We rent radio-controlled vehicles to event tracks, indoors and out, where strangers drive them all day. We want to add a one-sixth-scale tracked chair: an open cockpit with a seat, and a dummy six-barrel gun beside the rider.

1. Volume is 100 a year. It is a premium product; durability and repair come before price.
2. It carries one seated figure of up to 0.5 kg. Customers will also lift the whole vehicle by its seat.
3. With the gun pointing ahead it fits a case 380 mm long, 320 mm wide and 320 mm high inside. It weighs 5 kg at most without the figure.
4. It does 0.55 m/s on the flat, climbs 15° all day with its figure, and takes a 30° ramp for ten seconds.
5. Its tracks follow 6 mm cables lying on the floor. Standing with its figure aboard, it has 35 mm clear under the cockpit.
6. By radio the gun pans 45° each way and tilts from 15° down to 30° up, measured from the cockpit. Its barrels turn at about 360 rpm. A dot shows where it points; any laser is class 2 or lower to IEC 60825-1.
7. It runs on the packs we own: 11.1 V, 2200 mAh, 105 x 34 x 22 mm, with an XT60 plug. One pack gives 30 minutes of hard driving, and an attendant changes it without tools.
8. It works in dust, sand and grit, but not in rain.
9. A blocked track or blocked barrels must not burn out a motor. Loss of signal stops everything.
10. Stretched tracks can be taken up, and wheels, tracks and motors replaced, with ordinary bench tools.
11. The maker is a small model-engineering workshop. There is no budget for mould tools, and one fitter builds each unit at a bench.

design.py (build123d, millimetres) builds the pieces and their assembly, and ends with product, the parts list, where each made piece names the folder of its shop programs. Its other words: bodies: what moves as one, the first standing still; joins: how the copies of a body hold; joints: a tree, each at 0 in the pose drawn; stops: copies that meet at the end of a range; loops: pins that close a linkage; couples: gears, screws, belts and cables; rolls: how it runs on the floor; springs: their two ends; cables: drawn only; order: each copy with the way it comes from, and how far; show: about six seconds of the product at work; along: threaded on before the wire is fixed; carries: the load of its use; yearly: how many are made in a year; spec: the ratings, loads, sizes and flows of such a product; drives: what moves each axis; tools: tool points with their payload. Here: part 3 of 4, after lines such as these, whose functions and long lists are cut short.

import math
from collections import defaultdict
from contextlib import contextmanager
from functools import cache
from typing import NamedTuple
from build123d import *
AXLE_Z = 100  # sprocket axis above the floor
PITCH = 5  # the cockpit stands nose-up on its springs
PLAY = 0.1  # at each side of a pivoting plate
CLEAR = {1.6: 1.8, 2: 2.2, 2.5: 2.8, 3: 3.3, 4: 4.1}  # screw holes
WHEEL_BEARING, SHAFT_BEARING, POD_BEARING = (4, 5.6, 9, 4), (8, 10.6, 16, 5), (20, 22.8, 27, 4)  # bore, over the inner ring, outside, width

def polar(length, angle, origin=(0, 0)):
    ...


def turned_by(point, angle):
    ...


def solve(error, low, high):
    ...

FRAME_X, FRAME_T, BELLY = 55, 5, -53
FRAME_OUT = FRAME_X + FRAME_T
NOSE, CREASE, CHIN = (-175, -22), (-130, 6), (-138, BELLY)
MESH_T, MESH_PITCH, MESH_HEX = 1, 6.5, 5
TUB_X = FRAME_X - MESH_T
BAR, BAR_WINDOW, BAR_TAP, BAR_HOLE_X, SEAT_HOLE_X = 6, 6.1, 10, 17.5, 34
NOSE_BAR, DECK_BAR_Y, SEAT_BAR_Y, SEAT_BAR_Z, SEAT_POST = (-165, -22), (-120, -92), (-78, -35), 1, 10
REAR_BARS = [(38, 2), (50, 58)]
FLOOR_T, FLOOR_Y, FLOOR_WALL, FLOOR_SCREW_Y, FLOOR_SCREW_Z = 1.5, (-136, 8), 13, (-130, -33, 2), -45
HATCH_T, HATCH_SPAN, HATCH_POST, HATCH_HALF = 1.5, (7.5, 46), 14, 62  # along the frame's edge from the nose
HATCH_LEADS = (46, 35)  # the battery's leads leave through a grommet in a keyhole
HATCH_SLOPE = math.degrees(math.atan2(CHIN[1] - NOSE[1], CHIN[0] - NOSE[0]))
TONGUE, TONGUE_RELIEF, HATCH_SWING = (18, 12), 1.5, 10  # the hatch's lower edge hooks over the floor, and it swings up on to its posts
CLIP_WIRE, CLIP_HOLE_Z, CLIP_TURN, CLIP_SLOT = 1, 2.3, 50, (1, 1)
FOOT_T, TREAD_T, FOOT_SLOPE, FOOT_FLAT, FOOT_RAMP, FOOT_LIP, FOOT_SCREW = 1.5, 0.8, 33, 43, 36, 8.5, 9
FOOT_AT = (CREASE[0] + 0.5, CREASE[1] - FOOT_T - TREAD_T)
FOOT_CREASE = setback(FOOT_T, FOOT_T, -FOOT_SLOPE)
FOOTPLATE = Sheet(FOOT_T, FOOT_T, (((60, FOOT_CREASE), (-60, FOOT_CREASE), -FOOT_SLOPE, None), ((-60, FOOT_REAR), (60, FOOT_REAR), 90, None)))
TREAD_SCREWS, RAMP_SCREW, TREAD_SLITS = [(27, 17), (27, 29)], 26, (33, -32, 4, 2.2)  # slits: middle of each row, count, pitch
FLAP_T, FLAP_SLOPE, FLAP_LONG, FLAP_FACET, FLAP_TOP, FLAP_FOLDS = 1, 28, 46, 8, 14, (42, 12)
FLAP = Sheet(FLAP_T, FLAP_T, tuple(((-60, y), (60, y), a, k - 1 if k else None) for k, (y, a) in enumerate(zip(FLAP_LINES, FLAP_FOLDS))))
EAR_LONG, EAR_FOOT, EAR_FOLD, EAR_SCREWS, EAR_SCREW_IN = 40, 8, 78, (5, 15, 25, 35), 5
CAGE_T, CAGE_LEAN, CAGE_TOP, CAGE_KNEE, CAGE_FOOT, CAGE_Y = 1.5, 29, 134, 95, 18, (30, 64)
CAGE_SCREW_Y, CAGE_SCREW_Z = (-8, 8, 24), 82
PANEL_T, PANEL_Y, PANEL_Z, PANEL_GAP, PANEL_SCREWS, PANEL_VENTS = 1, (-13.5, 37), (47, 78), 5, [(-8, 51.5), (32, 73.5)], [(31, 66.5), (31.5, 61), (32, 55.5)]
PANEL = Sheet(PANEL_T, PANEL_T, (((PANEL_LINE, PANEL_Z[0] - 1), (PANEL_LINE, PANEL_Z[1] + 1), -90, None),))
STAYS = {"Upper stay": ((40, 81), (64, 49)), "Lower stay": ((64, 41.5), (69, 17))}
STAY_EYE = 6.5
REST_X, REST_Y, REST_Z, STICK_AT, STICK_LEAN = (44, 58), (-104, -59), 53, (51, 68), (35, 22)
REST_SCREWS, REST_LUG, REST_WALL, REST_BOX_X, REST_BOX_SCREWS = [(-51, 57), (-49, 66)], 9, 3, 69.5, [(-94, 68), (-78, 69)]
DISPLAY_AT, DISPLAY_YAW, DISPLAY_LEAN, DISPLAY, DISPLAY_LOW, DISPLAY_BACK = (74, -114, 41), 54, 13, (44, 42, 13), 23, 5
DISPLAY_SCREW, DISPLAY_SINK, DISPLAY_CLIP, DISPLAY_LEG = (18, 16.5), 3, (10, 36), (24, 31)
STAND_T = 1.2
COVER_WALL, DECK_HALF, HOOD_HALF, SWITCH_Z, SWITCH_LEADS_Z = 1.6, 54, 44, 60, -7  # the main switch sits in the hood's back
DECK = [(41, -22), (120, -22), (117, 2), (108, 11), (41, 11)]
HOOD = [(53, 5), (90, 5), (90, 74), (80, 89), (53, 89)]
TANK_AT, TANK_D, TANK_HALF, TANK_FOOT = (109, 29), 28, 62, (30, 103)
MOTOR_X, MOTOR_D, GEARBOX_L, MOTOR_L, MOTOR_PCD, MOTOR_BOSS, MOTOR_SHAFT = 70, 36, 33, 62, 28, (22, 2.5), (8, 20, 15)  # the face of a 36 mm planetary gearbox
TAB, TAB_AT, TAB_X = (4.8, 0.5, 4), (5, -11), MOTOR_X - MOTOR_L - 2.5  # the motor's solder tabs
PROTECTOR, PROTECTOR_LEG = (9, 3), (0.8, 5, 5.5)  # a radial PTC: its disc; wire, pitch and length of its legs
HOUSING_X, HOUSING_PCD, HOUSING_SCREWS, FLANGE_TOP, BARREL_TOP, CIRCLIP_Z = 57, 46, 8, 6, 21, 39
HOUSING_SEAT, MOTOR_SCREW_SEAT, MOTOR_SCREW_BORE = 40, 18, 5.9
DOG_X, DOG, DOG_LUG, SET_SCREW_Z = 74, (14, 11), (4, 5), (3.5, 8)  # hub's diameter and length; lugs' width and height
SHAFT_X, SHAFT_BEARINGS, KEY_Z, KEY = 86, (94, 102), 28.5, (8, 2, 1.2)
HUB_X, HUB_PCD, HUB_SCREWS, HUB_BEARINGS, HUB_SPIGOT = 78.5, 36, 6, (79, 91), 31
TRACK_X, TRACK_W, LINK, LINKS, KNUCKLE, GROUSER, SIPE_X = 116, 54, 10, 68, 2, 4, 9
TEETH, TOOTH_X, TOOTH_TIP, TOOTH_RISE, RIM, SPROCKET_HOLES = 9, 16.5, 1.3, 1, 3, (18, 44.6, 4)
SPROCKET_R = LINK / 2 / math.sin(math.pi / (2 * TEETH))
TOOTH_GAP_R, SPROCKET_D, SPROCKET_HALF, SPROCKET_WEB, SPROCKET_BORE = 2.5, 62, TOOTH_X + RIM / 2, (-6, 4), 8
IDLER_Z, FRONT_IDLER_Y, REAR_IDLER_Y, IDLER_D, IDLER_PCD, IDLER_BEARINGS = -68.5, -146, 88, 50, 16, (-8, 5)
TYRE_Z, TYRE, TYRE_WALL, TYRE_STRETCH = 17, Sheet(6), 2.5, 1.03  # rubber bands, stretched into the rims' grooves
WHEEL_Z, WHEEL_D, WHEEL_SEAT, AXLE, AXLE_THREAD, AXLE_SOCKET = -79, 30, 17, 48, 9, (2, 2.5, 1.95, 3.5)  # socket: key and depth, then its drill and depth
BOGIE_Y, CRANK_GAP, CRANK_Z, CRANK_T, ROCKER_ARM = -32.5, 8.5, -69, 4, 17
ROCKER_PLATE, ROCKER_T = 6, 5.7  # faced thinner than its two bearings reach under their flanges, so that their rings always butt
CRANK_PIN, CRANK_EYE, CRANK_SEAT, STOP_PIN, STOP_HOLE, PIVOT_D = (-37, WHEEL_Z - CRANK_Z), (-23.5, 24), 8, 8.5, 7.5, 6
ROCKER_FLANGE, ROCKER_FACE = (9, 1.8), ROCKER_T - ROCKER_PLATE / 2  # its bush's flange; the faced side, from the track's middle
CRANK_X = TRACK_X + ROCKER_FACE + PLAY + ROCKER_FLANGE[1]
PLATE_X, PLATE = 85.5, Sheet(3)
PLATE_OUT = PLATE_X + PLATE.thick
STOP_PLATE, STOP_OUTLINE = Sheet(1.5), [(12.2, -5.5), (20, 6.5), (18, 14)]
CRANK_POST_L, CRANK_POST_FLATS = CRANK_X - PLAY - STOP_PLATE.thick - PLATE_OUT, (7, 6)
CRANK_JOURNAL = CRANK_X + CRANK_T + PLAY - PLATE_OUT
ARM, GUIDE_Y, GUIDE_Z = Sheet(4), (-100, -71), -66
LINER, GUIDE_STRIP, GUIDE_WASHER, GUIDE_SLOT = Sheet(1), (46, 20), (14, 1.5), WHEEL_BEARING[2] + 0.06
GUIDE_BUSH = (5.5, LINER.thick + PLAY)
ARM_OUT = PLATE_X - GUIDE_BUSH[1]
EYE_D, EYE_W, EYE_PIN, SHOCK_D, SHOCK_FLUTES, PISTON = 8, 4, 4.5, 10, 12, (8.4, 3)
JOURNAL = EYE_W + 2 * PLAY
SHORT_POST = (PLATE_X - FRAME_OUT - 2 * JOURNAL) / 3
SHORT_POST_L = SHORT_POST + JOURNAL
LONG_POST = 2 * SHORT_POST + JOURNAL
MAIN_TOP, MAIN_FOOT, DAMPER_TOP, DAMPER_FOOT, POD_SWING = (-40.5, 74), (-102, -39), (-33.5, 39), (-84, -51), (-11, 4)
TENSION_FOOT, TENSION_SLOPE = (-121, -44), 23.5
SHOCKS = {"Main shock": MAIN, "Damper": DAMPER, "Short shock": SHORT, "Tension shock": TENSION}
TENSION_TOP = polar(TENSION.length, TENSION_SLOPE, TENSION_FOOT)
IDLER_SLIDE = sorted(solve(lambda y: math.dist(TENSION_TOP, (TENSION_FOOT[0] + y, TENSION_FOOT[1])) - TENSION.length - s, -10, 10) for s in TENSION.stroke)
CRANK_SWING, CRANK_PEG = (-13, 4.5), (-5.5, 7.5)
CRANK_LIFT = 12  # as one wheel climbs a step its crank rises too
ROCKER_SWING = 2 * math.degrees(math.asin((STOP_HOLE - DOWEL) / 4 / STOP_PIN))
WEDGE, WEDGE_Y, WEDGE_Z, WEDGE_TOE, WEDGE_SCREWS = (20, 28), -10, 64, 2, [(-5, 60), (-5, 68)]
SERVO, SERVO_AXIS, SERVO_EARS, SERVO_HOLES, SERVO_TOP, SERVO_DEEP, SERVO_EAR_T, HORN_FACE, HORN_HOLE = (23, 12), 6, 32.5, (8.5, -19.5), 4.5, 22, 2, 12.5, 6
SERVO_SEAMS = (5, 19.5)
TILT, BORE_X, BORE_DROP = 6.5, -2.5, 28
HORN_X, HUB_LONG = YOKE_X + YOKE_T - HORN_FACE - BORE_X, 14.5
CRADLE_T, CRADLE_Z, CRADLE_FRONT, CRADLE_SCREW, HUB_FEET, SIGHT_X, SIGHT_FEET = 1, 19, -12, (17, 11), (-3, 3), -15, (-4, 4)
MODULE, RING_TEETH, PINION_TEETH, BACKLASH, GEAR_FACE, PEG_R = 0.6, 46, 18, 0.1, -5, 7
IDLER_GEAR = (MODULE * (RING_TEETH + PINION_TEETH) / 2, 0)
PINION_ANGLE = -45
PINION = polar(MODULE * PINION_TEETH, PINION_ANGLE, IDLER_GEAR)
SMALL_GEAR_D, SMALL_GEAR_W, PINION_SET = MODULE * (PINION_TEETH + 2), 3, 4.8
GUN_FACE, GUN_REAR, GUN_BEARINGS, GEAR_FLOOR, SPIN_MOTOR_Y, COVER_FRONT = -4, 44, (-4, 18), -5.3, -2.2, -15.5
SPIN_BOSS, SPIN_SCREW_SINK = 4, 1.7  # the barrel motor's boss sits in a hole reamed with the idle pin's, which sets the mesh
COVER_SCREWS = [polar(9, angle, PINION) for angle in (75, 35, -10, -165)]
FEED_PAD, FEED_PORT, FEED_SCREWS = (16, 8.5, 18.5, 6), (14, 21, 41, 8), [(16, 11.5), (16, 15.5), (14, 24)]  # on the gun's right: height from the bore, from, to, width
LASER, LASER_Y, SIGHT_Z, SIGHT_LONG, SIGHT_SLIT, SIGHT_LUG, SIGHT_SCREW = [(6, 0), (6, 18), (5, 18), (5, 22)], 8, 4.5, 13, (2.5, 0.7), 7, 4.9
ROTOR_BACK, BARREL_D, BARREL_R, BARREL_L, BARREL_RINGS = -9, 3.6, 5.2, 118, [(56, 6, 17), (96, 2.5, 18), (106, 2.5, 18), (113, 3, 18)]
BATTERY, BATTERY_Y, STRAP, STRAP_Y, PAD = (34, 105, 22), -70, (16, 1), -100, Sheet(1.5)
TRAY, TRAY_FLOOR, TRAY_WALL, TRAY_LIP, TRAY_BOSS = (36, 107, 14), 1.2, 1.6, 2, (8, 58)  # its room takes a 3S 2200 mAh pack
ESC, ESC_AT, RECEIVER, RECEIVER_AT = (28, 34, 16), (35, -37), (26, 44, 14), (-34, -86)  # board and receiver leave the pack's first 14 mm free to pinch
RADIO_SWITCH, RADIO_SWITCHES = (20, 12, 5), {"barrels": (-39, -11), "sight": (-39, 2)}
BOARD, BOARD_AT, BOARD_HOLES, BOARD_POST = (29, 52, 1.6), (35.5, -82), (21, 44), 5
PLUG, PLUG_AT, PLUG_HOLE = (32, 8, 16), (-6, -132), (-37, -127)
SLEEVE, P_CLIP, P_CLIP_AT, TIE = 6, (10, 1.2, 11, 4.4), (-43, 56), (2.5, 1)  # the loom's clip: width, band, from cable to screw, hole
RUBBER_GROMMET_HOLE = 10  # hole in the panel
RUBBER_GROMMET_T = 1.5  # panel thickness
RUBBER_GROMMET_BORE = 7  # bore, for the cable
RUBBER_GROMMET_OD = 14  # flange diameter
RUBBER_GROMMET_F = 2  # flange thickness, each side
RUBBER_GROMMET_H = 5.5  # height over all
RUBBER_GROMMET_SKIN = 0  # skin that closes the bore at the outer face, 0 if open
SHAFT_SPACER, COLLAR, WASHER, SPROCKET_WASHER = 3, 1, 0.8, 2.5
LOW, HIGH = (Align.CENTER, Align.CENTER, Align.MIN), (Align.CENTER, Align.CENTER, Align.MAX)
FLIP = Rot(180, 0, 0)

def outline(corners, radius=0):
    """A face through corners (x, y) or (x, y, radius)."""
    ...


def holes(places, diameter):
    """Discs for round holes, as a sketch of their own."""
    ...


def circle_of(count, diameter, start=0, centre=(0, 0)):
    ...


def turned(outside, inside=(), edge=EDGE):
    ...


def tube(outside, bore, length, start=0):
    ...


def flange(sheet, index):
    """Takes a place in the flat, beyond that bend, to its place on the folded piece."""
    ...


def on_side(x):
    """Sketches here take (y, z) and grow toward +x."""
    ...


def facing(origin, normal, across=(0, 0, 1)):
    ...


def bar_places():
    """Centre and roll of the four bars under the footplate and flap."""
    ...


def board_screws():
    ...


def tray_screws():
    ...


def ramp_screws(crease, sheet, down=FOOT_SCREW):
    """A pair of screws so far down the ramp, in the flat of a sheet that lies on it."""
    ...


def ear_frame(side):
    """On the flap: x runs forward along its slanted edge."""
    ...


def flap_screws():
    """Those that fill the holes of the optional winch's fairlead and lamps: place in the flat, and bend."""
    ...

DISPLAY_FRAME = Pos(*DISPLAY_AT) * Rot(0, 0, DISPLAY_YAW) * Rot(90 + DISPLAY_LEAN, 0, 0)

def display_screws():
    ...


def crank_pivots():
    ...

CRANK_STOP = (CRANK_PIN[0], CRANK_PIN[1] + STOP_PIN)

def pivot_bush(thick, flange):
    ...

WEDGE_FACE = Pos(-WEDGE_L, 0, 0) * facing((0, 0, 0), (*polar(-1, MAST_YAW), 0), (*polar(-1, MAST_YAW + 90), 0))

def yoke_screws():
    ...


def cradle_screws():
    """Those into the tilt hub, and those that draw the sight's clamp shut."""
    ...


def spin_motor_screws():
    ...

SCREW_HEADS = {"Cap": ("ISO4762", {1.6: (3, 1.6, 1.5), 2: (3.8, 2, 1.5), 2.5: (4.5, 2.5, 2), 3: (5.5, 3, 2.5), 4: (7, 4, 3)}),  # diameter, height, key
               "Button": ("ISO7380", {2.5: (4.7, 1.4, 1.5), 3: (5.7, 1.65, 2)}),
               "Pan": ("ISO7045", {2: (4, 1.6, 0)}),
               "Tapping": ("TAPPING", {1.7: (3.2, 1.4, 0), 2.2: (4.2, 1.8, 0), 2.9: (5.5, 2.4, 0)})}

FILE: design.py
def make_drive_motor():
    with BuildPart() as motor:
        add(turned([(10, -MOTOR_L - 2), (10, -MOTOR_L), (35, -MOTOR_L), (35, -GEARBOX_L), (MOTOR_D, -GEARBOX_L), (MOTOR_D, 0), (MOTOR_BOSS[0], 0), MOTOR_BOSS],
                   [(0, -MOTOR_L - 2), (0, -7), (8.1, -7), (8.1, MOTOR_BOSS[1])], edge=0.4))
        with PolarLocations(MOTOR_PCD / 2, 4, 45):
            Cylinder(1.5, 7, align=HIGH, mode=Mode.SUBTRACT)
        with Locations(*[(s * TAB_AT[0], TAB_AT[1], -MOTOR_L) for s in (1, -1)]):
            Box(*TAB, align=HIGH)
    return motor.part


def make_drive_motor_shaft():
    d, length, flat = MOTOR_SHAFT
    with BuildPart() as shaft:
        add(turned([(d, -7), (d, length)], edge=0.4))
        with Locations((d - 1, 0, length)):
            Box(d, d, flat, align=HIGH, mode=Mode.SUBTRACT)
    return shaft.part


def make_motor_protector():
    (across, thick), (wire, pitch, long) = PROTECTOR, PROTECTOR_LEG
    with BuildPart() as protector:
        with Locations((0, long + across / 2, (pitch + wire) / 2)):
            Cylinder(across / 2, thick, rotation=(0, 90, 0))
        fillet(protector.edges().filter_by(GeomType.CIRCLE), 0.8)
        with BuildSketch(Plane.XZ):
            add(holes([(0, wire / 2), (0, wire / 2 + pitch)], wire))
        extrude(amount=-long - across / 2)
    return protector.part


def make_spin_motor():
    with BuildPart() as motor:
        Box(12, 10, 9, align=HIGH)
        with BuildSketch(Plane.XY.offset(-9)):
            Circle(6)
            Rectangle(13, 10, mode=Mode.INTERSECT)
        extrude(amount=-15)
        Cylinder(2, 0.8, align=LOW)
        Cylinder(1.53, 4, mode=Mode.SUBTRACT)
        with Locations((-4.5, 0), (4.5, 0)):
            Cylinder(0.8, 2, align=HIGH, mode=Mode.SUBTRACT)
        with Locations((-4, 0, -24), (4, 0, -24)):
            Box(0.4, 1.8, 3, align=HIGH)
    return motor.part


def make_spin_motor_shaft():
    with BuildPart() as shaft:
        add(turned([(3, -2), (3, 10)]))
        with Locations((2.5, 0, 10)):
            Box(3, 3, 8.5, align=HIGH, mode=Mode.SUBTRACT)
    return shaft.part


def make_laser_module():
    long = LASER[-1][1]
    return turned(LASER, [(0, 0), (0, long - 1), (2.5, long - 1), (2.5, long)])


def make_servo_case():
    middle = SERVO_AXIS - SERVO[0] / 2
    with BuildPart() as case:
        with BuildSketch(Plane.XY.offset(SERVO_TOP)):
            with Locations((middle, 0)):
                RectangleRounded(*SERVO, 1)
        extrude(amount=-SERVO_TOP - SERVO_DEEP)
        chamfer(case.faces().sort_by(Axis.Z)[0].edges(), 0.5)
        with BuildSketch(*[Plane.XY.offset(-z) for z in SERVO_SEAMS]):
            with Locations((middle, 0)):
                Rectangle(SERVO[0] + 2, SERVO[1] + 2)
                RectangleRounded(SERVO[0] - 0.6, SERVO[1] - 0.6, 0.7, mode=Mode.SUBTRACT)
        extrude(amount=0.3, mode=Mode.SUBTRACT)  # seams between the case's three shells
        with Locations((middle, 0, -SERVO_DEEP)):
            with GridLocations(SERVO[0] - 4, SERVO[1] - 4, 2, 2):
                Cylinder(1.3, 0.9, align=LOW, mode=Mode.SUBTRACT)
                Cylinder(1.05, 1.2, align=LOW)  # heads of the case's screws
                Box(1.4, 0.3, 0.8, mode=Mode.SUBTRACT)
        with BuildSketch():
            with Locations((middle, 0)):
                RectangleRounded(SERVO_EARS, SERVO[1] - 0.4, 1)
            add(holes([(x, 0) for x in SERVO_HOLES], CLEAR[2]), mode=Mode.SUBTRACT)
        extrude(amount=-SERVO_EAR_T)
        with Locations((0, 0, SERVO_TOP)):
            Cylinder(5.5, 3.5, align=LOW)
            Cylinder(2.45, 4, align=LOW, mode=Mode.SUBTRACT)
    return case.part


def make_servo_output():
    with BuildPart() as output:
        with Locations((0, 0, SERVO_TOP)):
            Cylinder(2.4, 5, align=LOW)
        with Locations((0, 0, HORN_FACE)):
            Cylinder(4, 4.2, align=HIGH)
            Cylinder(1.8, 1.2, align=LOW)  # the horn's screw
        with BuildSketch(Plane.XY.offset(HORN_FACE)):
            SlotOverall(2 * HORN_HOLE + 5, 11)
            add(holes([(-HORN_HOLE, 0), (HORN_HOLE, 0)], 2), mode=Mode.SUBTRACT)
        extrude(amount=-3)
    return output.part


def shock_eye(z):
    with BuildPart(mode=Mode.PRIVATE) as eye:
        with Locations(facing((-EYE_W / 2, 0, z), (1, 0, 0))):
            add(turned(*tube(EYE_D, EYE_PIN + 0.06, EYE_W)))
    return eye.part


def piston_top(shock):
    return shock.body - 8 - PISTON[1] - shock.stroke[1]


def make_shock_cap(shock):
    over, gland = (SHOCK_D + 1.5, shock.spring - 2 * shock.wire - 0.2) if shock.collar else (SHOCK_D, SHOCK_D)
    with BuildPart() as cap:
        add(shock_eye(0))
        with Locations((0, 0, 3)):
            Box(EYE_W - 0.8, 5, 2.5, align=LOW)
        add(turned([(6, 5), (over, 6.5), (over, 10)]))
        add(turned(*tube(gland, shock.rod + 0.1, 6, shock.body - 6)))
        if shock.collar:
            add(turned(*tube(shock.spring, SHOCK_D, 3.5, shock.collar - 3.5)))
            for d, z, long in ((over, 6, 4), (shock.spring, shock.collar - 3.5, 3.5), (gland, shock.body - 6, 6)):
                with Locations((0, 0, z)):
                    with PolarLocations(d / 2, SHOCK_FLUTES):
                        Box(0.8, 1, long, align=LOW, mode=Mode.SUBTRACT)  # finger grips
    return cap.part


def make_shock_body(shock):
    top, low, end = piston_top(shock) + shock.stroke[0], shock.body - 8, shock.body - 6
    return turned([(SHOCK_D, 10), (SHOCK_D, end)], [(0, 10), (0, top), (PISTON[0] + 0.1, top), (PISTON[0] + 0.1, low), (shock.rod + 0.1, low), (shock.rod + 0.1, end)], edge=0)


def make_shock_rod(shock):
    top = piston_top(shock)
    return turned([(PISTON[0], top), (PISTON[0], top + PISTON[1]), (shock.rod, top + PISTON[1]), (shock.rod, shock.length - shock.foot)], edge=0)


def make_shock_foot(shock):
    top, end = shock.length - shock.foot, shock.length - 3
    cup = [(shock.spring, top), (shock.spring, top + 1.5), (4, top + 4)] if shock.collar else [(shock.rod, top), (3, top + 2), (3, end - 6), (4, end - 6)]
    with BuildPart() as foot:
        add(turned([*cup, (3.8, end)], edge=0))
        add(shock_eye(shock.length))
    return foot.part


def make_shock_spring(shock):
    height = shock.length - shock.collar - shock.foot - shock.wire
    with BuildPart() as spring:
        with BuildLine():
            coil = Helix(height / shock.coils, height, (shock.spring - shock.wire) / 2, (0, 0, shock.wire / 2))
        with BuildSketch(Plane(coil @ 0, z_dir=coil % 0)):
            Circle(shock.wire / 2)
        sweep(path=coil, is_frenet=True)
    return spring.part


@cache
def track_pins():
    """The hinge pins round sprocket and idlers, a link apart; what is left over sags in the front run."""
    idler = math.hypot(IDLER_D / 2 + KNUCKLE, LINK / 2)
    wheels = [((0, 0), SPROCKET_R), ((FRONT_IDLER_Y, IDLER_Z), idler), ((REAR_IDLER_Y, IDLER_Z), idler)]
    leave = [math.degrees(math.atan2(b[1] - a[1], b[0] - a[0]) - math.acos((ra - rb) / math.dist(a, b))) % 360 for (a, ra), (b, rb) in zip(wheels, wheels[1:] + wheels[:1])]

    def walk(sag):
        path = []
        for k, (centre, r) in enumerate(wheels):
            wrap = (leave[k] - leave[k - 1]) % 360
            path += [polar(r, leave[k - 1] + wrap * i / 120, centre) for i in range(120)]
            a, b = polar(r, leave[k], centre), polar(wheels[k - 2][1], leave[k], wheels[k - 2][0])
            path += [polar(-sag * (k == 0) * math.sin(math.pi * i / 120) ** 2, leave[0], (a[0] + (b[0] - a[0]) * i / 120, a[1] + (b[1] - a[1]) * i / 120)) for i in range(120)]
        pins = [path[0]]
        for a, b in zip(path, path[1:] + path[:30]):
            if math.dist(pins[-1], b) >= LINK and len(pins) < LINKS:
                along = lambda t: (a[0] + (b[0] - a[0]) * t, a[1] + (b[1] - a[1]) * t)
                pins.append(along(solve(lambda t: math.dist(pins[-1], along(t)) - LINK, 0, 1)))
        return pins

    return walk(solve(lambda sag: math.dist(*[walk(sag)[k] for k in (0, -1)]) - LINK, 0, 12))


def track_link(guide):
    """From the pin at y = 0 to the next; +z is the inside. Guide links carry the horns, the others the sprocket's windows."""
    knuckles = [(0, 8.6), (TOOTH_X, 6.6), (-TOOTH_X, 6.6)] if guide else [(s * x, w) for s in (1, -1) for x, w in ((8.85, 8.3), (23.6, 6.8))]
    with BuildPart() as link:
        with Locations((0, LINK / 2)):
            Box(TRACK_W, LINK - 2 * KNUCKLE - 0.4, 2 * KNUCKLE)
        for x, width in knuckles:
            with BuildSketch(on_side(x)):
                with Locations((LINK / 2, 0)):
                    SlotCenterToCenter(LINK, 2 * KNUCKLE)
            extrude(amount=width / 2, both=True)
        with Locations(*[(x, 3.9, -KNUCKLE) for x in ((-23, -16.5, -8, 0, 8, 16.5, 23) if guide else (-23.6, -9, 0, 9, 23.6))]):
            Box(5 if guide else 3, 2.4, 2, mode=Mode.SUBTRACT)  # pockets in the tread
        with BuildSketch(Plane.YZ):
            add(outline([(5.5, -KNUCKLE), (7.8, -KNUCKLE), (7.6, -GROUSER), (6, -GROUSER)]))
        extrude(amount=TRACK_W / 2, both=True)
        with Locations(*[Location((s * SIPE_X, 6.7, -GROUSER), (0, 0, s * 45)) for s in (1, -1)]):
            Box(0.8, 6, 2, mode=Mode.SUBTRACT)  # sipes in the grouser
        if guide:
            with BuildSketch(on_side(9.5), on_side(-11.5)):
                add(outline([(2.4, KNUCKLE), (7.6, KNUCKLE), (6, KNUCKLE + 5), (4, KNUCKLE + 5)]))
            extrude(amount=2)
        else:
            with Locations((-TOOTH_X, LINK / 2), (TOOTH_X, LINK / 2)):
                Box(RIM + 1.5, LINK, KNUCKLE + GROUSER, mode=Mode.SUBTRACT)
    return link.part.solid()


def make_track():
    links, pins = [track_link(False), track_link(True)], track_pins()
    with BuildPart() as track:
        add([links[k % 2].moved(Pos(0, *a) * Rot(math.degrees(math.atan2(b[1] - a[1], b[0] - a[0])), 0, 0)) for k, (a, b) in enumerate(zip(pins, pins[1:] + pins[:1]))])
        with BuildSketch(Plane.YZ):
            add(holes(pins, 1.5))
        extrude(amount=TRACK_W / 2 - 0.3, both=True)
    return track.part


def make_battery():
    with BuildPart() as pack:
        Box(*BATTERY, align=LOW)
        fillet(pack.edges().filter_by(Axis.Y), 2)
    return pack.part


def make_battery_strap():
    high = BATTERY[2] + PAD.thick + TRAY_FLOOR + FLOOR_T
    with BuildPart() as strap:
        with BuildSketch(Plane.XZ):
            with Locations((0, high / 2)):
                RectangleRounded(BATTERY[0] + 2 * STRAP[1], high + 2 * STRAP[1], 1.2)
                Rectangle(BATTERY[0], high, mode=Mode.SUBTRACT)
        extrude(amount=STRAP[0] / 2, both=True)
    return strap.part


def make_speed_controller():
    with BuildPart() as case:
        Box(*ESC[:2], ESC[2] - 5, align=LOW)
        fillet(case.edges().filter_by(Axis.Z), 2)
        with Locations((0, 0, ESC[2] - 5)):
            with GridLocations(3.5, 0, 7, 1):
                Box(1.2, 20, 5, align=LOW)  # heat sink
    return case.part

def make_receiver():
    with BuildPart() as case:
        Box(*RECEIVER, align=LOW)
        fillet(case.edges().filter_by(Axis.Z), 2)
        with Locations((0, RECEIVER[1] / 2 - 6, RECEIVER[2])):
            with GridLocations(2.54, 0, 7, 1):
                Box(2.2, 8, 3, align=HIGH, mode=Mode.SUBTRACT)  # three-pin servo sockets
    return case.part


def make_radio_switch():
    with BuildPart() as case:
        Box(*RADIO_SWITCH, align=LOW)
        fillet(case.edges().filter_by(Axis.X), 1)
    return case.part


def make_plug_half():
    with BuildPart() as plug:
        with BuildSketch(Plane.YZ):
            add(outline([(-4, 0), (4, 0), (4, 2.5 - PLUG[2]), (1.5, -PLUG[2]), (-1.5, -PLUG[2]), (-4, 2.5 - PLUG[2])]))
        extrude(amount=PLUG[0] / 2)
    return plug.part


def make_cable_clip():
    wide, band, reach, hole = P_CLIP
    with BuildPart() as clip:
        with BuildSketch(Plane.XZ):
            with Locations((0, SLEEVE / 2 + band)):
                Circle(SLEEVE / 2 + band)
            Rectangle(reach + 5, 2 * band, align=(Align.MIN, Align.MIN))
            with Locations((0, SLEEVE / 2 + band)):
                Circle(SLEEVE / 2, mode=Mode.SUBTRACT)
        extrude(amount=wide / 2, both=True)
        fillet(clip.edges().filter_by(Axis.Z).group_by(Axis.X)[-1], 0.4 * wide)
        with Locations((reach, 0)):
            Hole(hole / 2)
    return clip.part


def make_cable_tie():
    wide, band = TIE
    with BuildPart() as tie:
        with BuildSketch():
            Circle(SLEEVE / 2 + band)
            Circle(SLEEVE / 2, mode=Mode.SUBTRACT)
        extrude(amount=wide / 2, both=True)
        with Locations((SLEEVE / 2 + 2, 0)):
            Box(3.6, 4.7, 4)  # head
    return tie.part


def make_socket_tie():
    (wide, band), high = TIE, PLUG[2] + FLOOR_T
    with BuildPart() as tie:
        with BuildSketch(Plane.YZ):
            with Locations((0, FLOOR_T - high / 2)):
                RectangleRounded(PLUG[1] + 2 * band, high + 2 * band, band)
                Rectangle(PLUG[1], high, mode=Mode.SUBTRACT)
        extrude(amount=wide / 2, both=True)
        with Locations((0, PLUG[1] / 2 + 2, -PLUG[2] / 2)):
            Box(4.7, 3.6, 4)  # head
    return tie.part


def make_rubber_grommet_grommet():
    with BuildPart() as grommet:
        with Locations((0, 0, RUBBER_GROMMET_F / 2), (0, 0, -RUBBER_GROMMET_T - RUBBER_GROMMET_F / 2)):
            Cylinder(RUBBER_GROMMET_OD / 2, RUBBER_GROMMET_F)
        fillet(grommet.edges(), 0.4 * RUBBER_GROMMET_F)
        with Locations((0, 0, -RUBBER_GROMMET_T / 2)):
            Cylinder(RUBBER_GROMMET_HOLE / 2, RUBBER_GROMMET_T)  # the groove that the panel sits in
        with Locations((0, 0, RUBBER_GROMMET_F - RUBBER_GROMMET_SKIN)):
            Cylinder(RUBBER_GROMMET_BORE / 2, RUBBER_GROMMET_H - RUBBER_GROMMET_SKIN, align=(Align.CENTER, Align.CENTER, Align.MAX), mode=Mode.SUBTRACT)
        rims = grommet.edges().filter_by(GeomType.CIRCLE).filter_by(lambda e: abs(e.radius - RUBBER_GROMMET_BORE / 2) < 0.01).sort_by(Axis.Z)
        fillet(rims[:1] if RUBBER_GROMMET_SKIN else rims, 0.2 * RUBBER_GROMMET_F)
    return grommet.part


def make_switch():
    with BuildPart() as switch:
        Box(21, 15, 2, align=LOW)
        Box(18.9, 12.7, 12.5, align=HIGH)
        with BuildSketch(Plane.XZ):
            add(outline([(9.4, -COVER_WALL), (10.1, -COVER_WALL - 0.1), (9.4, -8)]))  # snap wedges
            mirror(about=Plane.YZ)
            add(outline([(-8, 2), (8, 2), (8, 5), (0, 2.8), (-8, 2.4)]))
        extrude(amount=4, both=True)
        with Locations((0, 0, -12.5), (7, 0, -12.5)):
            Box(0.8, 4.8, 7.5, align=HIGH)
    return switch.part


# ---------------------------------------------------------------- where each copy lies, in the order of assembly
PLACES, BODIES, ORDER = defaultdict(list), defaultdict(list), []
JOINS, JOINTS, STOPS, LOOPS, COUPLES, SPRINGS, DRIVES, CABLES = [], [], [], [], [], [], [], []
WHEELS, SCREWS = defaultdict(list), {}
POD = Pos(0, 0, AXLE_Z)
CHASSIS = POD * Rot(-PITCH, 0, 0)
SIDES = {1: "left", -1: "right"}
X, Y, Z, BELOW = (1, 0, 0), (0, 1, 0), (0, 0, 1), (0, 0, -1)


def point(place, at=(0, 0, 0)):
    return [round(v, 4) for v in (place * Pos(*at)).position]


def pointing(place, way=Z):
    return [round(b - a, 6) for a, b in zip(place.position, (place * Pos(*way)).position)]


def across(frame, side, x, at=(0, 0), way=1, roll=0):
    """On a line across the vehicle, facing outward, or inward if way is -1."""
    return frame * facing((side * x, *at), (side * way, 0, 0), (0, *polar(1, roll)))


def upright(frame, side, x, thick, at=(0, 0)):
    """For a plate drawn in (y, z) whose inner face is x from the middle."""
    return across(frame, 1, x if side > 0 else -x - thick, at)


def copy_of(name, place, body="cockpit"):
    PLACES[name].append(place)
    BODIES[body].append(f"{name}-{len(PLACES[name])}")
    return BODIES[body][-1]


def step(copies, place, way=Z, travel=30):
    ORDER.append({"put": copies, "from": pointing(place, way), "travel": travel})


def put(name, *places, body="cockpit", way=Z, travel=30):
    """One step; way is where the copies come from, in their own axes."""
    copies = [copy_of(name, place, body) for place in places]
    step(copies, places[0], way, travel)
    return copies[0] if len(copies) == 1 else copies


@contextmanager
def group(name, place, way=Z, travel=100):
    """Built aside, then fitted as one."""
    start = len(ORDER)
    yield
    ORDER[start:] = [{"group": name, "steps": ORDER[start:]}]
    step([f"@{name}"], place, way, travel)


def screw(kind, d, length, *places, body="cockpit"):
    size = f"{d}x{length}" if kind == "Tapping" else f"M{d}x{length}"
    SCREWS[f"{kind} screw {size}"] = {"bought": f"{SCREW_HEADS[kind][0]} {size}", "finish": "zinc steel" if d == 1.7 else "blackened steel"}
    return put(f"{kind} screw {size}", *places, body=body, travel=length + 2)


def bolt(kind, d, length, grip, *places, body="cockpit"):
    screw(kind, d, length, *places, body=body)
    put(f"Nut M{d}", *[place * Pos(0, 0, -grip) * FLIP for place in places], body=body, travel=length - grip + 1)


def bearing(name, place, inner, outer, way=Z):
    rings = [copy_of(f"{name} inner ring", place, inner), copy_of(f"{name} outer ring", place, outer)]
    step(rings, place, way, 50)
    return rings[1]


def press(seat, *copies):
    JOINS.extend([copy, seat, "press"] for copy in copies)


def joint(moves, on, place, axis=Z, kind="hinge", **more):
    JOINTS.append({"name": moves, "type": kind, "on": on, "moves": moves, "at": point(place), "axis": pointing(place, axis), **more})


def stops(name, span, *between):
    STOPS.extend({"joint": name, "at": end, "between": list(between)} for end in span)


def fit_tub():
    """Built up on the right frame; each piece is screwed to it as it is placed."""
    outside = lambda side, at: across(CHASSIS, side, FRAME_OUT, at)
    put("Side frame", upright(CHASSIS, -1, FRAME_X, FRAME_T))
    put("Mast wedge", WEDGE_AT, way=(-1, 0, 0))
    screw("Button", 3, 12, *[across(CHASSIS, -1, FRAME_X, at, -1) for at in WEDGE_SCREWS])
    clip = across(CHASSIS, -1, FRAME_OUT, P_CLIP_AT, roll=180)
    put("Cable clip", clip * Pos(-P_CLIP[2], 0))
    screw("Cap", 3, 6, clip * Pos(0, 0, 2 * P_CLIP[1]))
    put("Honeycomb panel", upright(CHASSIS, -1, TUB_X, MESH_T))
    with group("floor", CHASSIS, X, 130):
        fit_floor()
    screw("Button", 3, 10, *[outside(-1, (y, FLOOR_SCREW_Z)) for y in FLOOR_SCREW_Y])
    bars = [CHASSIS * Pos(0, *at) * Rot(roll, 0, 0) for at, roll in bar_places()]
    for bar, (at, _) in zip(bars, bar_places()):
        put("Cross bar", bar, way=X)
        screw("Button", 3, 12, outside(-1, at))
    put("Honeycomb panel", upright(CHASSIS, 1, TUB_X, MESH_T))  # hangs on the bars' ends
    put("Side frame", upright(CHASSIS, 1, FRAME_X, FRAME_T))
    screw("Button", 3, 12, *[outside(1, at) for at, _ in bar_places()])
    screw("Button", 3, 10, *[outside(1, (y, FLOOR_SCREW_Z)) for y in FLOOR_SCREW_Y])
    return bars


def fit_floor():
    under, top = CHASSIS * Pos(0, 0, BELLY), CHASSIS * Pos(0, 0, BELLY + FLOOR_T)
    floor = put("Floor pan", under)
    for side in SIDES:
        press(floor, *put("Clinch nut M3", *[across(CHASSIS, side, TUB_X - FLOOR_T, (y, FLOOR_SCREW_Z), -1) for y in FLOOR_SCREW_Y]))
    put("Spacer M2.5x5", *[top * Pos(*at) for at in board_screws()])
    put("Power board", top * Pos(*BOARD_AT, BOARD_POST))
    bolt("Button", 2.5, 12, FLOOR_T + BOARD_POST + BOARD[2], *[under * Pos(*at) * FLIP for at in board_screws()])
    tray = put("Battery tray", top * Pos(0, BATTERY_Y))
    screw("Tapping", 2.2, 6.5, *[under * Pos(*at) * FLIP for at in tray_screws()])
    taped = [*put("Speed controller", *[top * Pos(side * ESC_AT[0], ESC_AT[1]) for side in SIDES]), put("Receiver", top * Pos(*RECEIVER_AT)),
             *put("Radio switch", *[top * Pos(*at) for at in RADIO_SWITCHES.values()])]
    plug = [copy_of("Supply socket", under * Pos(*PLUG_AT) * Rot(0, 0, 180)), copy_of("Battery plug", under * Pos(*PLUG_AT))]
    step(plug, under, BELOW)
    tie = copy_of("Socket tie", under * Pos(PLUG_AT[0] - PLUG[0] / 4, PLUG_AT[1]))
    ORDER.append({"put": [tie], "in_place": "tied"})
    JOINS.extend([[tie, floor, "tie"], [tie, plug[0], "tie"]])
    JOINS.extend([copy, floor, "glue"] for copy in taped)
    put("Grommet", top * Pos(*PLUG_HOLE))
    JOINS.append([put("Foam pad", top * Pos(0, BATTERY_Y, TRAY_FLOOR)), tray, "glue"])
    battery = put("Battery", top * Pos(0, BATTERY_Y, TRAY_FLOOR + PAD.thick))
    strap = copy_of("Battery strap", under * Pos(0, STRAP_Y))
    ORDER.append({"put": [strap], "in_place": "threaded"})
    JOINS.extend([[strap, floor, "tie"], [strap, battery, "tie"]])


def fit_footwell(bars):
    foot = CHASSIS * Pos(0, *FOOT_AT)
    with group("footplate", foot):
        put("Footplate", foot)
        put("Tread plate", foot * Pos(0, 0, FOOT_T))
        bolt("Pan", 2, 5, FOOT_T + TREAD_T, *[foot * Pos(*at, FOOT_T + TREAD_T) for at in TREAD_SCREWS])
        bolt("Pan", 2, 5, FOOT_T + TREAD_T, *[foot * flange(FOOTPLATE, 0) * Pos(*at, FOOT_T + TREAD_T) for at in ramp_screws(FOOT_CREASE, FOOTPLATE, RAMP_SCREW)])
    screw("Button", 2.5, 8, *[bars[1] * Pos(side * BAR_HOLE_X, 0, BAR / 2 + FOOT_T + TREAD_T) for side in SIDES])
    flap = bars[0] * Rot(0, 0, 180) * Pos(0, 0, -BAR / 2 - FLAP_T)
    with group("flap", flap, Y):
        put("Flap", flap)
        for side in SIDES:
            put(f"{SIDES[-side].title()} ear", flap * ear_frame(side))
            bolt("Pan", 2, 5, 2 * FLAP_T, *[flap * ear_frame(side) * Pos(x, side * EAR_SCREW_IN, -FLAP_T) * FLIP for x in EAR_SCREWS])
        for bend in (0, 1):
            bolt("Pan", 2, 4, FLAP_T, *[flap * flange(FLAP, bend) * Pos(*at) * FLIP for at, on in flap_screws() if on == bend])
    screw("Button", 2.5, 6, *[flap * Pos(side * BAR_HOLE_X, 0) * FLIP for side in SIDES])
    edge = CHASSIS * Pos(0, *NOSE) * Rot(HATCH_SLOPE, 0, 0)
    posts = [edge * Pos(side * (FRAME_X + FRAME_T / 2), HATCH_POST) * FLIP * Rot(0, 0, 90 + side * (90 + CLIP_TURN)) for side in SIDES]
    pins = put("Clip post", *posts)
    with group("hatch", edge, BELOW):
        put("Hatch", edge * Pos(0, 0, -HATCH_T))
        put("Grommet", edge * Pos(*HATCH_LEADS), way=Y)
    ORDER[-1] = {"put": ["@hatch"], "turn": {"at": point(CHASSIS, (0, FLOOR_Y[0], BELLY + FLOOR_T)), "axis": list(X), "angle": HATCH_SWING},
                 "path": [pointing(CHASSIS, (0, *polar(-8, HATCH_SWING))), pointing(CHASSIS, (0, -30, -40))]}
    for post, pin in zip(posts, pins):
        JOINS.append([put("Body clip", post * Pos(0, 0, CLIP_HOLE_Z), way=(-1, 0, 0)), pin, "clamp"])


def fit_seat():
    with group("seat", CHASSIS, travel=200):
        seat = put("Seat", CHASSIS)
        feet = [CHASSIS * Pos(side * SEAT_HOLE_X, y, SEAT_BAR_Z + BAR / 2 + SEAT_POST) * FLIP for side in SIDES for y in SEAT_BAR_Y]
        press(seat, *put("Insert M3", *feet))
        put("Spacer M3x10", *feet)
        put("Seat bar", *[CHASSIS * Pos(0, y, SEAT_BAR_Z) for y in SEAT_BAR_Y], way=BELOW)
        screw("Cap", 3, 20, *[foot * Pos(0, 0, SEAT_POST + BAR) for foot in feet])
    with group("engine cover", CHASSIS, Y):
        cover = put("Engine cover", CHASSIS)
        put("Tank", CHASSIS * Pos(0, *TANK_AT))
        screw("Tapping", 2.9, 9.5, *[CHASSIS * Pos(side * TANK_FOOT[0], TANK_FOOT[1], DECK[-1][1] - COVER_WALL) * FLIP for side in SIDES])
        JOINS.append([put("Main switch", CHASSIS * facing((0, HOOD[1][0], SWITCH_Z), Y, X)), cover, "snap"])
        bars = [CHASSIS * Pos(0, *at) * Rot(90, 0, 0) for at in REAR_BARS]
        put("Rear bar", *bars)
        screw("Tapping", 2.9, 13, *[bar * Pos(side * SEAT_HOLE_X, 0, BAR / 2) for bar in bars for side in SIDES])
    put("Cage", CHASSIS * Pos(0, 0, CAGE_TOP), way=Y, travel=130)
    for side in SIDES:
        screw("Button", 3, 12, *[across(CHASSIS, side, FRAME_OUT, at) for at in (*REAR_BARS, *[(y, SEAT_BAR_Z) for y in SEAT_BAR_Y])])
        bolt("Button", 2.5, 10, FRAME_T + CAGE_T, *[across(CHASSIS, side, FRAME_OUT, (y, CAGE_SCREW_Z)) for y in CAGE_SCREW_Y])
        for name, (a, b) in STAYS.items():
            put(name, across(CHASSIS, side, FRAME_OUT, a, roll=math.degrees(math.atan2(b[1] - a[1], b[0] - a[0]))))
        *on_frame, on_cover = [across(CHASSIS, side, FRAME_OUT + STAY_EYE, at) for ends in STAYS.values() for at in ends]
        screw("Button", 2.5, 10, *on_frame)
        screw("Tapping", 2.2, 13, on_cover)
    put("Spacer M3x5", *[across(CHASSIS, 1, FRAME_OUT, at) for at in PANEL_SCREWS])
    put("Side panel", upright(CHASSIS, 1, FRAME_OUT + PANEL_GAP, PANEL.thick))
    screw("Button", 3, 10, *[across(CHASSIS, 1, FRAME_OUT + PANEL_GAP + PANEL.thick, at) for at in PANEL_SCREWS])


def fit_display():
    """A dummy, like the armrests' sticks and boxes and the tank: their leads carry no current."""
    screen = DISPLAY_FRAME * Pos(0, DISPLAY_LOW + DISPLAY[1] / 2)
    put("Display stand", CHASSIS * DISPLAY_FRAME, way=(0, -1, 0))
    screw("Tapping", 2.2, 6.5, *[CHASSIS * DISPLAY_FRAME * Pos(0, -STAND_T, -s) * Rot(90, 0, 0) for s in DISPLAY_LEG])
    with group("display", CHASSIS * screen, Y):
        put("Display case", CHASSIS * screen * Pos(0, 0, -DISPLAY_BACK))
        put("Display back", CHASSIS * screen)
        screw("Tapping", 2.2, 6.5, *[CHASSIS * screen * Pos(*at, -DISPLAY_SINK) for at in display_screws()])
    screw("Tapping", 2.2, 6.5, *[CHASSIS * DISPLAY_FRAME * Pos(side * DISPLAY_CLIP[0], DISPLAY_CLIP[1], STAND_T) for side in SIDES])


def fit_armrest(side, lean):
    with group(f"{SIDES[side]} armrest", CHASSIS, (0, -1, 0)):
        put(f"{SIDES[side].title()} armrest", CHASSIS)
        front = CHASSIS * Pos(side * STICK_AT[0], REST_Y[0], STICK_AT[1])
        put("Stick", front * Pos(0, REST_WALL) * Rot(0, -lean, 0), way=pointing(Rot(0, lean, 0)))
        screw("Tapping", 2.2, 9.5, front * Rot(90, 0, 0))
        screw("Tapping", 2.2, 6.5, *[across(CHASSIS, side, REST_BOX_X, at) for at in REST_BOX_SCREWS])
    screw("Tapping", 2.2, 13, *[across(CHASSIS, side, FRAME_OUT, at) for at in REST_SCREWS])


def fit_servo(name, case, output, on):
    """Its horn goes through the window first, a little off centre."""
    pair = [copy_of("Servo case", case, on), copy_of("Servo output", output, name)]
    ORDER.append({"put": pair, "path": [pointing(case, move) for move in ((0, 0, -SERVO_TOP - 0.5), (-3, 0, 0), (0, 0, -20))]})
    screw("Pan", 2, 4, *[case * Pos(x, 0, -SERVO_EAR_T) * FLIP for x in SERVO_HOLES], body=on)
    DRIVES.append({"joint": name, "by": pair, "rated": 0.15, "peak": 0.45, "speed": 375})


def fit_gun():
    ahead = lambda y, at=(0, 0), roll=0: GUN * facing((at[0], y, at[1]), (0, -1, 0), (math.cos(math.radians(roll)), 0, math.sin(math.radians(roll))))
    mesh = lambda roll, teeth, line: line + 180 + 180 / PINION_TEETH - (roll - line) * teeth / PINION_TEETH
    idle_roll = mesh(0, RING_TEETH, 0)
    pinion_roll = mesh(idle_roll, PINION_TEETH, PINION_ANGLE)
    gears, width = GEAR_FLOOR - 0.2, WHEEL_BEARING[3]
    body = put("Gun body", GUN, body="tilt")
    press(body, bearing("Wheel bearing", ahead(GUN_BEARINGS[0] + width), "barrels", "tilt"))
    put("Barrel spacer", ahead(GUN_BEARINGS[1]), body="barrels", way=BELOW, travel=50)
    press(body, bearing("Wheel bearing", ahead(GUN_BEARINGS[1] + width), "barrels", "tilt", BELOW))
    motor = [copy_of("Spin motor", ahead(SPIN_MOTOR_Y, PINION), "tilt"), copy_of("Spin motor shaft", ahead(SPIN_MOTOR_Y, PINION, pinion_roll), "pinion")]
    step(motor, GUN, Y, 60)
    screw("Cap", 1.6, 3, *[ahead(GEAR_FLOOR + SPIN_SCREW_SINK, at) for at in spin_motor_screws()], body="tilt")
    pinion = put("Pinion", ahead(gears, PINION, pinion_roll), body="pinion")
    put("Set screw M2x3", ahead(gears, PINION, pinion_roll) * facing((4, 0, PINION_SET), X), body="pinion")
    press(body, put("Dowel 2x10", ahead(GEAR_FLOOR + 5, IDLER_GEAR), body="tilt"))
    idle = put("Idle gear", ahead(gears, IDLER_GEAR, idle_roll), body="idle gear")
    put("Gear cover", GUN, body="tilt", way=(0, -1, 0))
    screw("Tapping", 1.7, 14, *[ahead(COVER_FRONT, at) for at in COVER_SCREWS], body="tilt")
    screw("Tapping", 1.7, 6, *[GUN * facing((-high, y, 0), (-1, 0, 0)) for high, y in FEED_SCREWS], body="tilt")
    with group("barrels", ahead(0), travel=80):
        barrels = put("Barrels", ahead(ROTOR_BACK), body="barrels")
        press(barrels, put("Insert M4", ahead(ROTOR_BACK) * FLIP, body="barrels"))
        put("Axle", ahead(ROTOR_BACK - AXLE_THREAD + 0.5 + AXLE / 2), body="barrels", way=BELOW)
        ring = put("Ring gear", ahead(GEAR_FACE), body="barrels", way=BELOW, travel=60)
    put("Bearing collar", ahead(GUN_BEARINGS[1] + width) * FLIP, body="barrels")
    put("Lock nut M4", ahead(GUN_BEARINGS[1] + width + COLLAR) * FLIP, body="barrels")
    for name, at in (("barrels", (0, 0)), ("idle gear", IDLER_GEAR), ("pinion", PINION)):
        joint(name, "tilt", ahead(gears, at))
    COUPLES.append({"follows": "idle gear", "drive": "barrels", "ratio": -RING_TEETH / PINION_TEETH, "between": [idle, ring]})
    COUPLES.append({"follows": "pinion", "drive": "idle gear", "ratio": -1, "between": [pinion, idle]})
    DRIVES.append({"joint": "barrels", "by": motor, "rated": 0.02, "peak": 0.08, "speed": 2170})  # 925 rpm on 11.1 V, through 18 : 46


def fit_gun_mount():
    fit_servo("pan", PAN_SERVO, PAN_SERVO, "cockpit")
    put("Pan yoke", YOKE_AT, body="pan", way=BELOW)
    screw("Pan", 2, 4, *[YOKE_AT * Pos(*at) * FLIP for at in yoke_screws()], body="pan")
    horn = GUN * facing((HORN_X + HORN_FACE, 0, BORE_DROP), (-1, 0, 0), (0, -1, 0))
    fit_servo("tilt", TILT_SERVO, horn, "pan")
    put("Tilt hub", GUN, body="tilt", way=(-1, 0, 0))
    screw("Pan", 2, 5, *[horn * Pos(s * HORN_HOLE, 0, HORN_FACE + 2) for s in SIDES], body="tilt")
    screw("Tapping", 2.2, 6.5, horn * Pos(0, 0, HORN_FACE + HUB_LONG), body="tilt")
    cradle = GUN * Pos(0, 0, CRADLE_Z)
    put("Cradle", cradle, body="tilt", way=BELOW)
    into_hub, into_sight = [[cradle * Pos(*at) * FLIP for at in places] for places in cradle_screws()]
    screw("Tapping", 1.7, 6, *into_hub, body="tilt")
    sight = put("Sight", cradle * Pos(SIGHT_X, 0, CRADLE_T), body="tilt", way=(-1, 0, 0))
    JOINS.append([put("Laser module", cradle * Pos(SIGHT_X, LASER_Y, CRADLE_T + SIGHT_Z) * Rot(90, 0, 0), body="tilt"), sight, "clamp"])
    screw("Tapping", 1.7, 8, *into_sight, body="tilt")
    with group("gun", GUN):
        fit_gun()
    ORDER[-1] = {"put": ["@gun"], "path": [pointing(GUN, (0, 0, -6)), pointing(GUN, (-80, 0, 0))]}
    screw("Tapping", 2.2, 6.5, *[GUN * Pos(s * CRADLE_SCREW[0], CRADLE_FRONT - CRADLE_T, CRADLE_SCREW[1]) * Rot(90, 0, 0) for s in SIDES], body="tilt")
    joint("pan", "cockpit", YOKE_AT, range=[-45, 45])  # both ranges are the end points set in the transmitter
    joint("tilt", "pan", horn, range=[-15 - TILT, 30 - TILT])


def tooth_roll():
    """The sprocket stands with a tooth in the track's first window."""
    y, z = track_pins()[0]
    return math.degrees(math.atan2(z, y)) + 90 / TEETH


def fit_drive(side):
    """The bearings are pressed into the bare housing; the motor comes last, and its dog only pushes into the shaft's slot."""
    name, shaft = f"{SIDES[side]} sprocket", lambda x: across(POD, side, x, roll=tooth_roll())
    seat, face = across(CHASSIS, side, HOUSING_X), across(CHASSIS, side, MOTOR_X, roll=90 - 90 * side)
    with group(f"{SIDES[side]} drive", seat):
        housing = put("Drive housing", seat)
        press(housing, bearing("Shaft bearing", shaft(SHAFT_BEARINGS[0]), name, "cockpit", BELOW))
        put("Shaft spacer", shaft(SHAFT_BEARINGS[1] - SHAFT_SPACER), body=name)
        press(housing, bearing("Shaft bearing", shaft(SHAFT_BEARINGS[1]), name, "cockpit"))
        put("Output shaft", shaft(SHAFT_X), body=name, way=BELOW, travel=70)
        with group(f"{SIDES[side]} motor", face, BELOW):
            motor = [copy_of("Drive motor", face), copy_of("Drive motor shaft", shaft(MOTOR_X), name)]
            step(motor, face)
            on_tab = CHASSIS * Pos(side * TAB_X, TAB_AT[0] - TAB[0] / 2, TAB_AT[1] + TAB[1] / 2)
            JOINS.append([put("Motor protector", on_tab, way=(-side, 0, 0)), motor[0], "solder"])
            put("Drive dog", shaft(DOG_X), body=name)
            put("Set screw M3x4", *[shaft(DOG_X) * facing((DOG[0] / 2, 0, z), X) for z in SET_SCREW_Z], body=name)
        screw("Cap", 3, 10, *[seat * Pos(*at, MOTOR_SCREW_SEAT) for at in circle_of(4, MOTOR_PCD, 45)])
    screw("Cap", 2.5, 8, *[seat * Pos(*at, FLANGE_TOP) for at in circle_of(HOUSING_SCREWS, HOUSING_PCD, 22.5)])
    joint(name, "cockpit", across(POD, 1, side * TRACK_X))
    DRIVES.append({"joint": name, "by": motor, "rated": 0.3, "peak": 0.9, "speed": 1110})  # 185 rpm on 11.1 V, or 0.55 m/s


def fit_shock(name, kind, side, x, top, foot, upper, lower):
    """A bought shock between two posts; gives the two parts that meet at the ends of its stroke."""
    shock, rod = SHOCKS[kind], f"{name} rod"
    place = POD * facing((side * x, *top), (0, foot[0] - top[0], foot[1] - top[1]), X)
    parts = [copy_of(f"{kind} {part}", place, body) for part, body in (("body", name), ("rod", rod), ("cap", name), ("foot", rod))]
    if shock.collar:
        parts.append(copy_of(f"{kind} spring", place * Pos(0, 0, shock.collar), name))
        SPRINGS.append({"copy": parts[-1], "from": [name, point(place, (0, 0, shock.collar))], "to": [rod, point(place, (0, 0, shock.length - shock.foot))]})
    step(parts, place, (side * (1 if x > PLATE_X else -1), 0, 0))
    joint(name, upper, place, X)
    joint(rod, name, place, kind="slide", range=list(shock.stroke))
    stops(rod, shock.stroke, *parts[:2])
    LOOPS.append({"between": [rod, lower], "at": point(place, (0, 0, shock.length)), "axis": list(X)})
    return parts[:2]


def shock_screw(length, place, body="cockpit"):
    """Its washer keeps the eye on the post."""
    put("Large washer M3", place, body=body, travel=5)
    screw("Cap", 3, length, place * Pos(0, 0, WASHER), body=body)


def fit_idler_post(name, side, face, thick, at, body, lengths):
    inner = across(POD, side, face - thick, at, -1)
    put(name, across(POD, side, face, at), body=body)
    screw("Button", 3, lengths[0], *[inner * Pos(*hole) for hole in circle_of(4, IDLER_PCD)], body=body)
    screw("Cap", 4, lengths[1], inner, body=body)


def fit_idler_arm(side, pod, arm):
    guides, bush, width = [across(POD, side, PLATE_X, (y, GUIDE_Z), -1) for y in GUIDE_Y], GUIDE_BUSH[1], WHEEL_BEARING[3]
    put("Guide strip", across(POD, side, PLATE_X, (sum(GUIDE_Y) / 2, GUIDE_Z), -1), body=pod)
    put("Guide bush", *guides, body=pod)
    put("Idler arm", upright(POD, side, ARM_OUT - ARM.thick, ARM.thick), body=arm, way=(0, 0, -side))
    for k, guide in enumerate(guides, 1):
        roller = f"{SIDES[side]} guide roller {k}"
        bearing("Wheel bearing", guide * Pos(0, 0, bush), pod, roller)
        joint(roller, pod, guide * Pos(0, 0, bush + width / 2))
        put("Guide pad", guide * Pos(0, 0, bush + width + PLAY), body=pod)
        put("Guide washer", guide * Pos(0, 0, bush + width), body=pod)
        screw("Cap", 4, 12, guide * Pos(0, 0, 2 * bush + width + GUIDE_WASHER[1]), body=pod)
    fit_idler_post("Front idler post", side, ARM_OUT, ARM.thick, (FRONT_IDLER_Y, IDLER_Z), arm, (8, 55))
    put("Short shock post", across(POD, side, PLATE_OUT, TENSION_TOP), body=pod)
    shock_x, behind = PLATE_OUT + SHORT_POST + JOURNAL / 2, across(POD, side, PLATE_X, TENSION_TOP, -1)
    put("Arm shock post", across(POD, side, ARM_OUT, TENSION_FOOT), body=arm)
    ends = fit_shock(f"{SIDES[side]} tensioner", "Tension shock", side, shock_x, TENSION_TOP, TENSION_FOOT, pod, arm)
    shock_screw(18, across(POD, side, PLATE_OUT + SHORT_POST_L, TENSION_FOOT), body=arm)
    shock_screw(20, across(POD, side, PLATE_OUT + SHORT_POST_L, TENSION_TOP), body=pod)
    put("Large washer M3", behind, body=pod)
    put("Lock nut M3", behind * Pos(0, 0, WASHER), body=pod)  # slackened to close the track, tightened with the shock at its drawn length
    joint(arm, pod, POD * Pos(side * ARM_OUT, GUIDE_Y[0], GUIDE_Z), Y, "slide", range=IDLER_SLIDE)
    stops(arm, IDLER_SLIDE, *ends)


def fit_pod_frame(side):
    hand = SIDES[side]
    pod, out, inward = f"{hand} pod", lambda x, at=(0, 0): across(POD, side, x, at), lambda x, at: across(POD, side, x, at, -1)
    tops = [turned_by(top, -PITCH) for top in (MAIN_TOP, DAMPER_TOP)]
    with group(pod, out(0)):
        hub = put("Pod hub", out(HUB_X), body=pod)
        press(hub, bearing("Pod bearing", out(HUB_BEARINGS[0]), "cockpit", pod, BELOW))
        put("Pivot spacer", out(HUB_BEARINGS[0] + POD_BEARING[3]))
        press(hub, bearing("Pod bearing", out(HUB_BEARINGS[1]), "cockpit", pod))
        put("Pod plate", upright(POD, side, PLATE_X, PLATE.thick), body=pod, way=(0, 0, side))
        screw("Cap", 2.5, 8, *[out(PLATE_OUT, at) for at in circle_of(HUB_SCREWS, HUB_PCD)], body=pod)
        put("Crank post", *[out(PLATE_OUT, at) for at in crank_pivots()], body=pod)
        put("Lock nut M4", *[inward(PLATE_X, at) for at in crank_pivots()], body=pod)
        fit_idler_post("Rear idler post", side, PLATE_OUT, PLATE.thick, (REAR_IDLER_Y, IDLER_Z), pod, (6, 50))
        fit_idler_arm(side, pod, f"{hand} idler arm")
        for kind, top, foot, posts, stand, length in (("Main shock", tops[0], MAIN_FOOT, ("Short", "Long"), SHORT_POST, 14), ("Damper", tops[1], DAMPER_FOOT, ("Long", "Short"), LONG_POST, 25)):
            put(f"{posts[0]} shock post", inward(PLATE_X, foot), body=pod)
            ends = fit_shock(f"{hand} {kind.lower()}", kind, side, PLATE_X - stand - JOURNAL / 2, top, foot, "cockpit", pod)
            shock_screw(length, inward(PLATE_X - stand - JOURNAL, foot), body=pod)
            put(f"{posts[1]} shock post", out(FRAME_OUT, top), way=BELOW)  # rides in the upper eye until its screw goes in
    put("Pivot washer", out(HUB_BEARINGS[1] + POD_BEARING[3]))
    put("Circlip", out(HOUSING_X + CIRCLIP_Z))
    shock_screw(25, out(FRAME_OUT + LONG_POST + JOURNAL, tops[0]))
    shock_screw(14, out(FRAME_OUT + SHORT_POST_L, tops[1]))
    joint(pod, "cockpit", across(POD, 1, side * PLATE_X), range=list(POD_SWING))
    stops(pod, POD_SWING, *ends)


def fit_idler(side, kind, y, on):
    name, out = f"{SIDES[side]} {kind.lower()}", lambda z: across(POD, side, TRACK_X + z, (y, IDLER_Z))
    width = WHEEL_BEARING[3]
    with group(name, out(0)):
        idler = put(kind, out(0), body=name)
        press(idler, bearing("Wheel bearing", out(IDLER_BEARINGS[0]), on, name, BELOW))
        put("Idler spacer", out(IDLER_BEARINGS[0] + width), body=on)
        press(idler, bearing("Wheel bearing", out(IDLER_BEARINGS[1]), on, name))
        if kind == "Rear idler":
            for s in (1, -1):
                idler = put("Idler tyre", out(s * TYRE_Z - TYRE.thick / 2), body=name, way=(0, 0, s))
    put("Bearing collar", out(IDLER_BEARINGS[1] + width), body=on)
    put("Lock nut M4", out(IDLER_BEARINGS[1] + width + COLLAR), body=on)
    joint(name, on, across(POD, 1, side * TRACK_X, (y, IDLER_Z)))
    WHEELS[side].append([name, idler])

def fit_bogie(side, end, pivot, stop_plate):
    """A crank with its rocker and two pairs of wheels; end is -1 for the front one."""
    stem = f"{SIDES[side]} {'front' if end < 0 else 'rear'}"
    crank, rocker, pod = f"{stem} crank", f"{stem} rocker", f"{SIDES[side]} pod"
    pin, eye, *pegs = [(pivot[0] - end * y, pivot[1] + z) for y, z in (CRANK_PIN, CRANK_EYE, CRANK_STOP, CRANK_PEG)]
    plate = upright(POD, side, CRANK_X, CRANK_T, pivot) * (Pos(0, 0, CRANK_T) * Rot(0, 180, 0) if end > 0 else Pos())
    inward, bush = across(POD, side, CRANK_X, pin, -1), pivot_bush(ROCKER_T, ROCKER_FLANGE)[0][-1][1]
    with group(f"{stem} bogie", across(POD, side, 0)):
        lever = put("Crank", plate, body=crank)
        dowels = put("Dowel 3x8", *[across(POD, side, CRANK_X + CRANK_T, at, -1) for at in pegs], body=crank, way=BELOW)
        press(lever, put("Crank bush", across(POD, side, CRANK_X, pivot), body=crank), *dowels)
        put("Rocker bush", inward, body=crank)
        beam = put("Rocker", across(POD, side, TRACK_X, pin, roll=90 - 90 * side), body=rocker, way=BELOW)
        put("Large washer M3", inward * Pos(0, 0, bush), body=crank)
        screw("Cap", 3, 12, inward * Pos(0, 0, bush + WASHER), body=crank)
        for k in (1, 2):
            name, at = f"{stem} wheel {k}", (pin[0] + (2 * k - 3) * ROCKER_ARM, pin[1])
            halves = [across(POD, side, TRACK_X, at, way) for way in (1, -1)]
            press(beam, *[bearing("Flanged bearing", half, name, rocker) for half in halves[::-1]])  # the first stops on its flange, the second on the first
            put("Axle", halves[0], body=name, travel=60)
            for half in halves:
                put("Road wheel", half, body=name)
                tyre = put("Wheel tyre", half * Pos(0, 0, TYRE_Z - TYRE.thick / 2), body=name)
                put("Lock nut M4", half * Pos(0, 0, WHEEL_SEAT), body=name)
            joint(name, rocker, across(POD, 1, side * TRACK_X, at))
            WHEELS[side].append([name, tyre])
    for k, name in enumerate(("Washer M4", "Washer M4", "Lock nut M4")):  # two washers span the thread's undercut
        put(name, across(POD, side, PLATE_OUT + CRANK_JOURNAL + k * WASHER, pivot), body=pod)
    put("Short shock post", across(POD, side, CRANK_X + CRANK_T, eye), body=crank)
    swing = sorted(-end * angle for angle in CRANK_SWING)
    joint(crank, pod, across(POD, 1, side * CRANK_X, pivot), range=swing)
    climbing = {f"{SIDES[side]} front crank": 0, f"{SIDES[side]} rear crank": 0, crank: end * CRANK_LIFT}
    joint(rocker, crank, across(POD, 1, side * TRACK_X, pin), range=[-ROCKER_SWING, ROCKER_SWING], holds_by="load", after=climbing)
    stops(crank, swing, stop_plate, dowels[1])
    stops(rocker, (-ROCKER_SWING, ROCKER_SWING), beam, dowels[0])
    return crank, eye


def fit_running_gear(side):
    hand = SIDES[side]
    drive, shaft = f"{hand} sprocket", lambda x: across(POD, side, x, roll=tooth_roll())
    fit_idler(side, "Front idler", FRONT_IDLER_Y, f"{hand} idler arm")
    fit_idler(side, "Rear idler", REAR_IDLER_Y, f"{hand} pod")
    plate = put("Stop plate", upright(POD, side, PLATE_OUT + CRANK_POST_L, STOP_PLATE.thick, (BOGIE_Y, CRANK_Z)), body=f"{hand} pod", way=(0, 0, side))
    front, rear = [fit_bogie(side, end, pivot, plate) for end, pivot in zip((-1, 1), crank_pivots())]
    face = CRANK_X + CRANK_T
    fit_shock(f"{hand} bogie shock", "Short shock", side, face + SHORT_POST + JOURNAL / 2, front[1], rear[1], front[0], rear[0])
    for crank, eye in (front, rear):
        shock_screw(14, across(POD, side, face + SHORT_POST_L, eye), body=crank)
    put("Shaft spacer", shaft(TRACK_X + SPROCKET_WEB[0] - SHAFT_SPACER), body=drive)
    put("Key", shaft(SHAFT_X) * facing((SPROCKET_BORE / 2 - KEY[2], 0, KEY_Z), X), body=drive, travel=10)
    sprocket = put("Sprocket", shaft(TRACK_X), body=drive, travel=50)
    put("Sprocket washer", shaft(TRACK_X + SPROCKET_WEB[1]), body=drive)
    screw("Cap", 3, 10, shaft(TRACK_X + SPROCKET_WEB[1] + SPROCKET_WASHER), body=drive)
    track = copy_of("Track", POD * Pos(side * TRACK_X, 0), f"{hand} pod")
    ORDER.append({"put": [track], "in_place": "wound"})  # closed by its last pin
    COUPLES.extend({"follows": name, "drive": drive, "between": [wheel, sprocket], "belt": track} for name, wheel in WHEELS[side])


WEDGE_AT = CHASSIS * Pos(-FRAME_OUT, WEDGE_Y, WEDGE_Z)
MAST_AT = WEDGE_AT * WEDGE_FACE
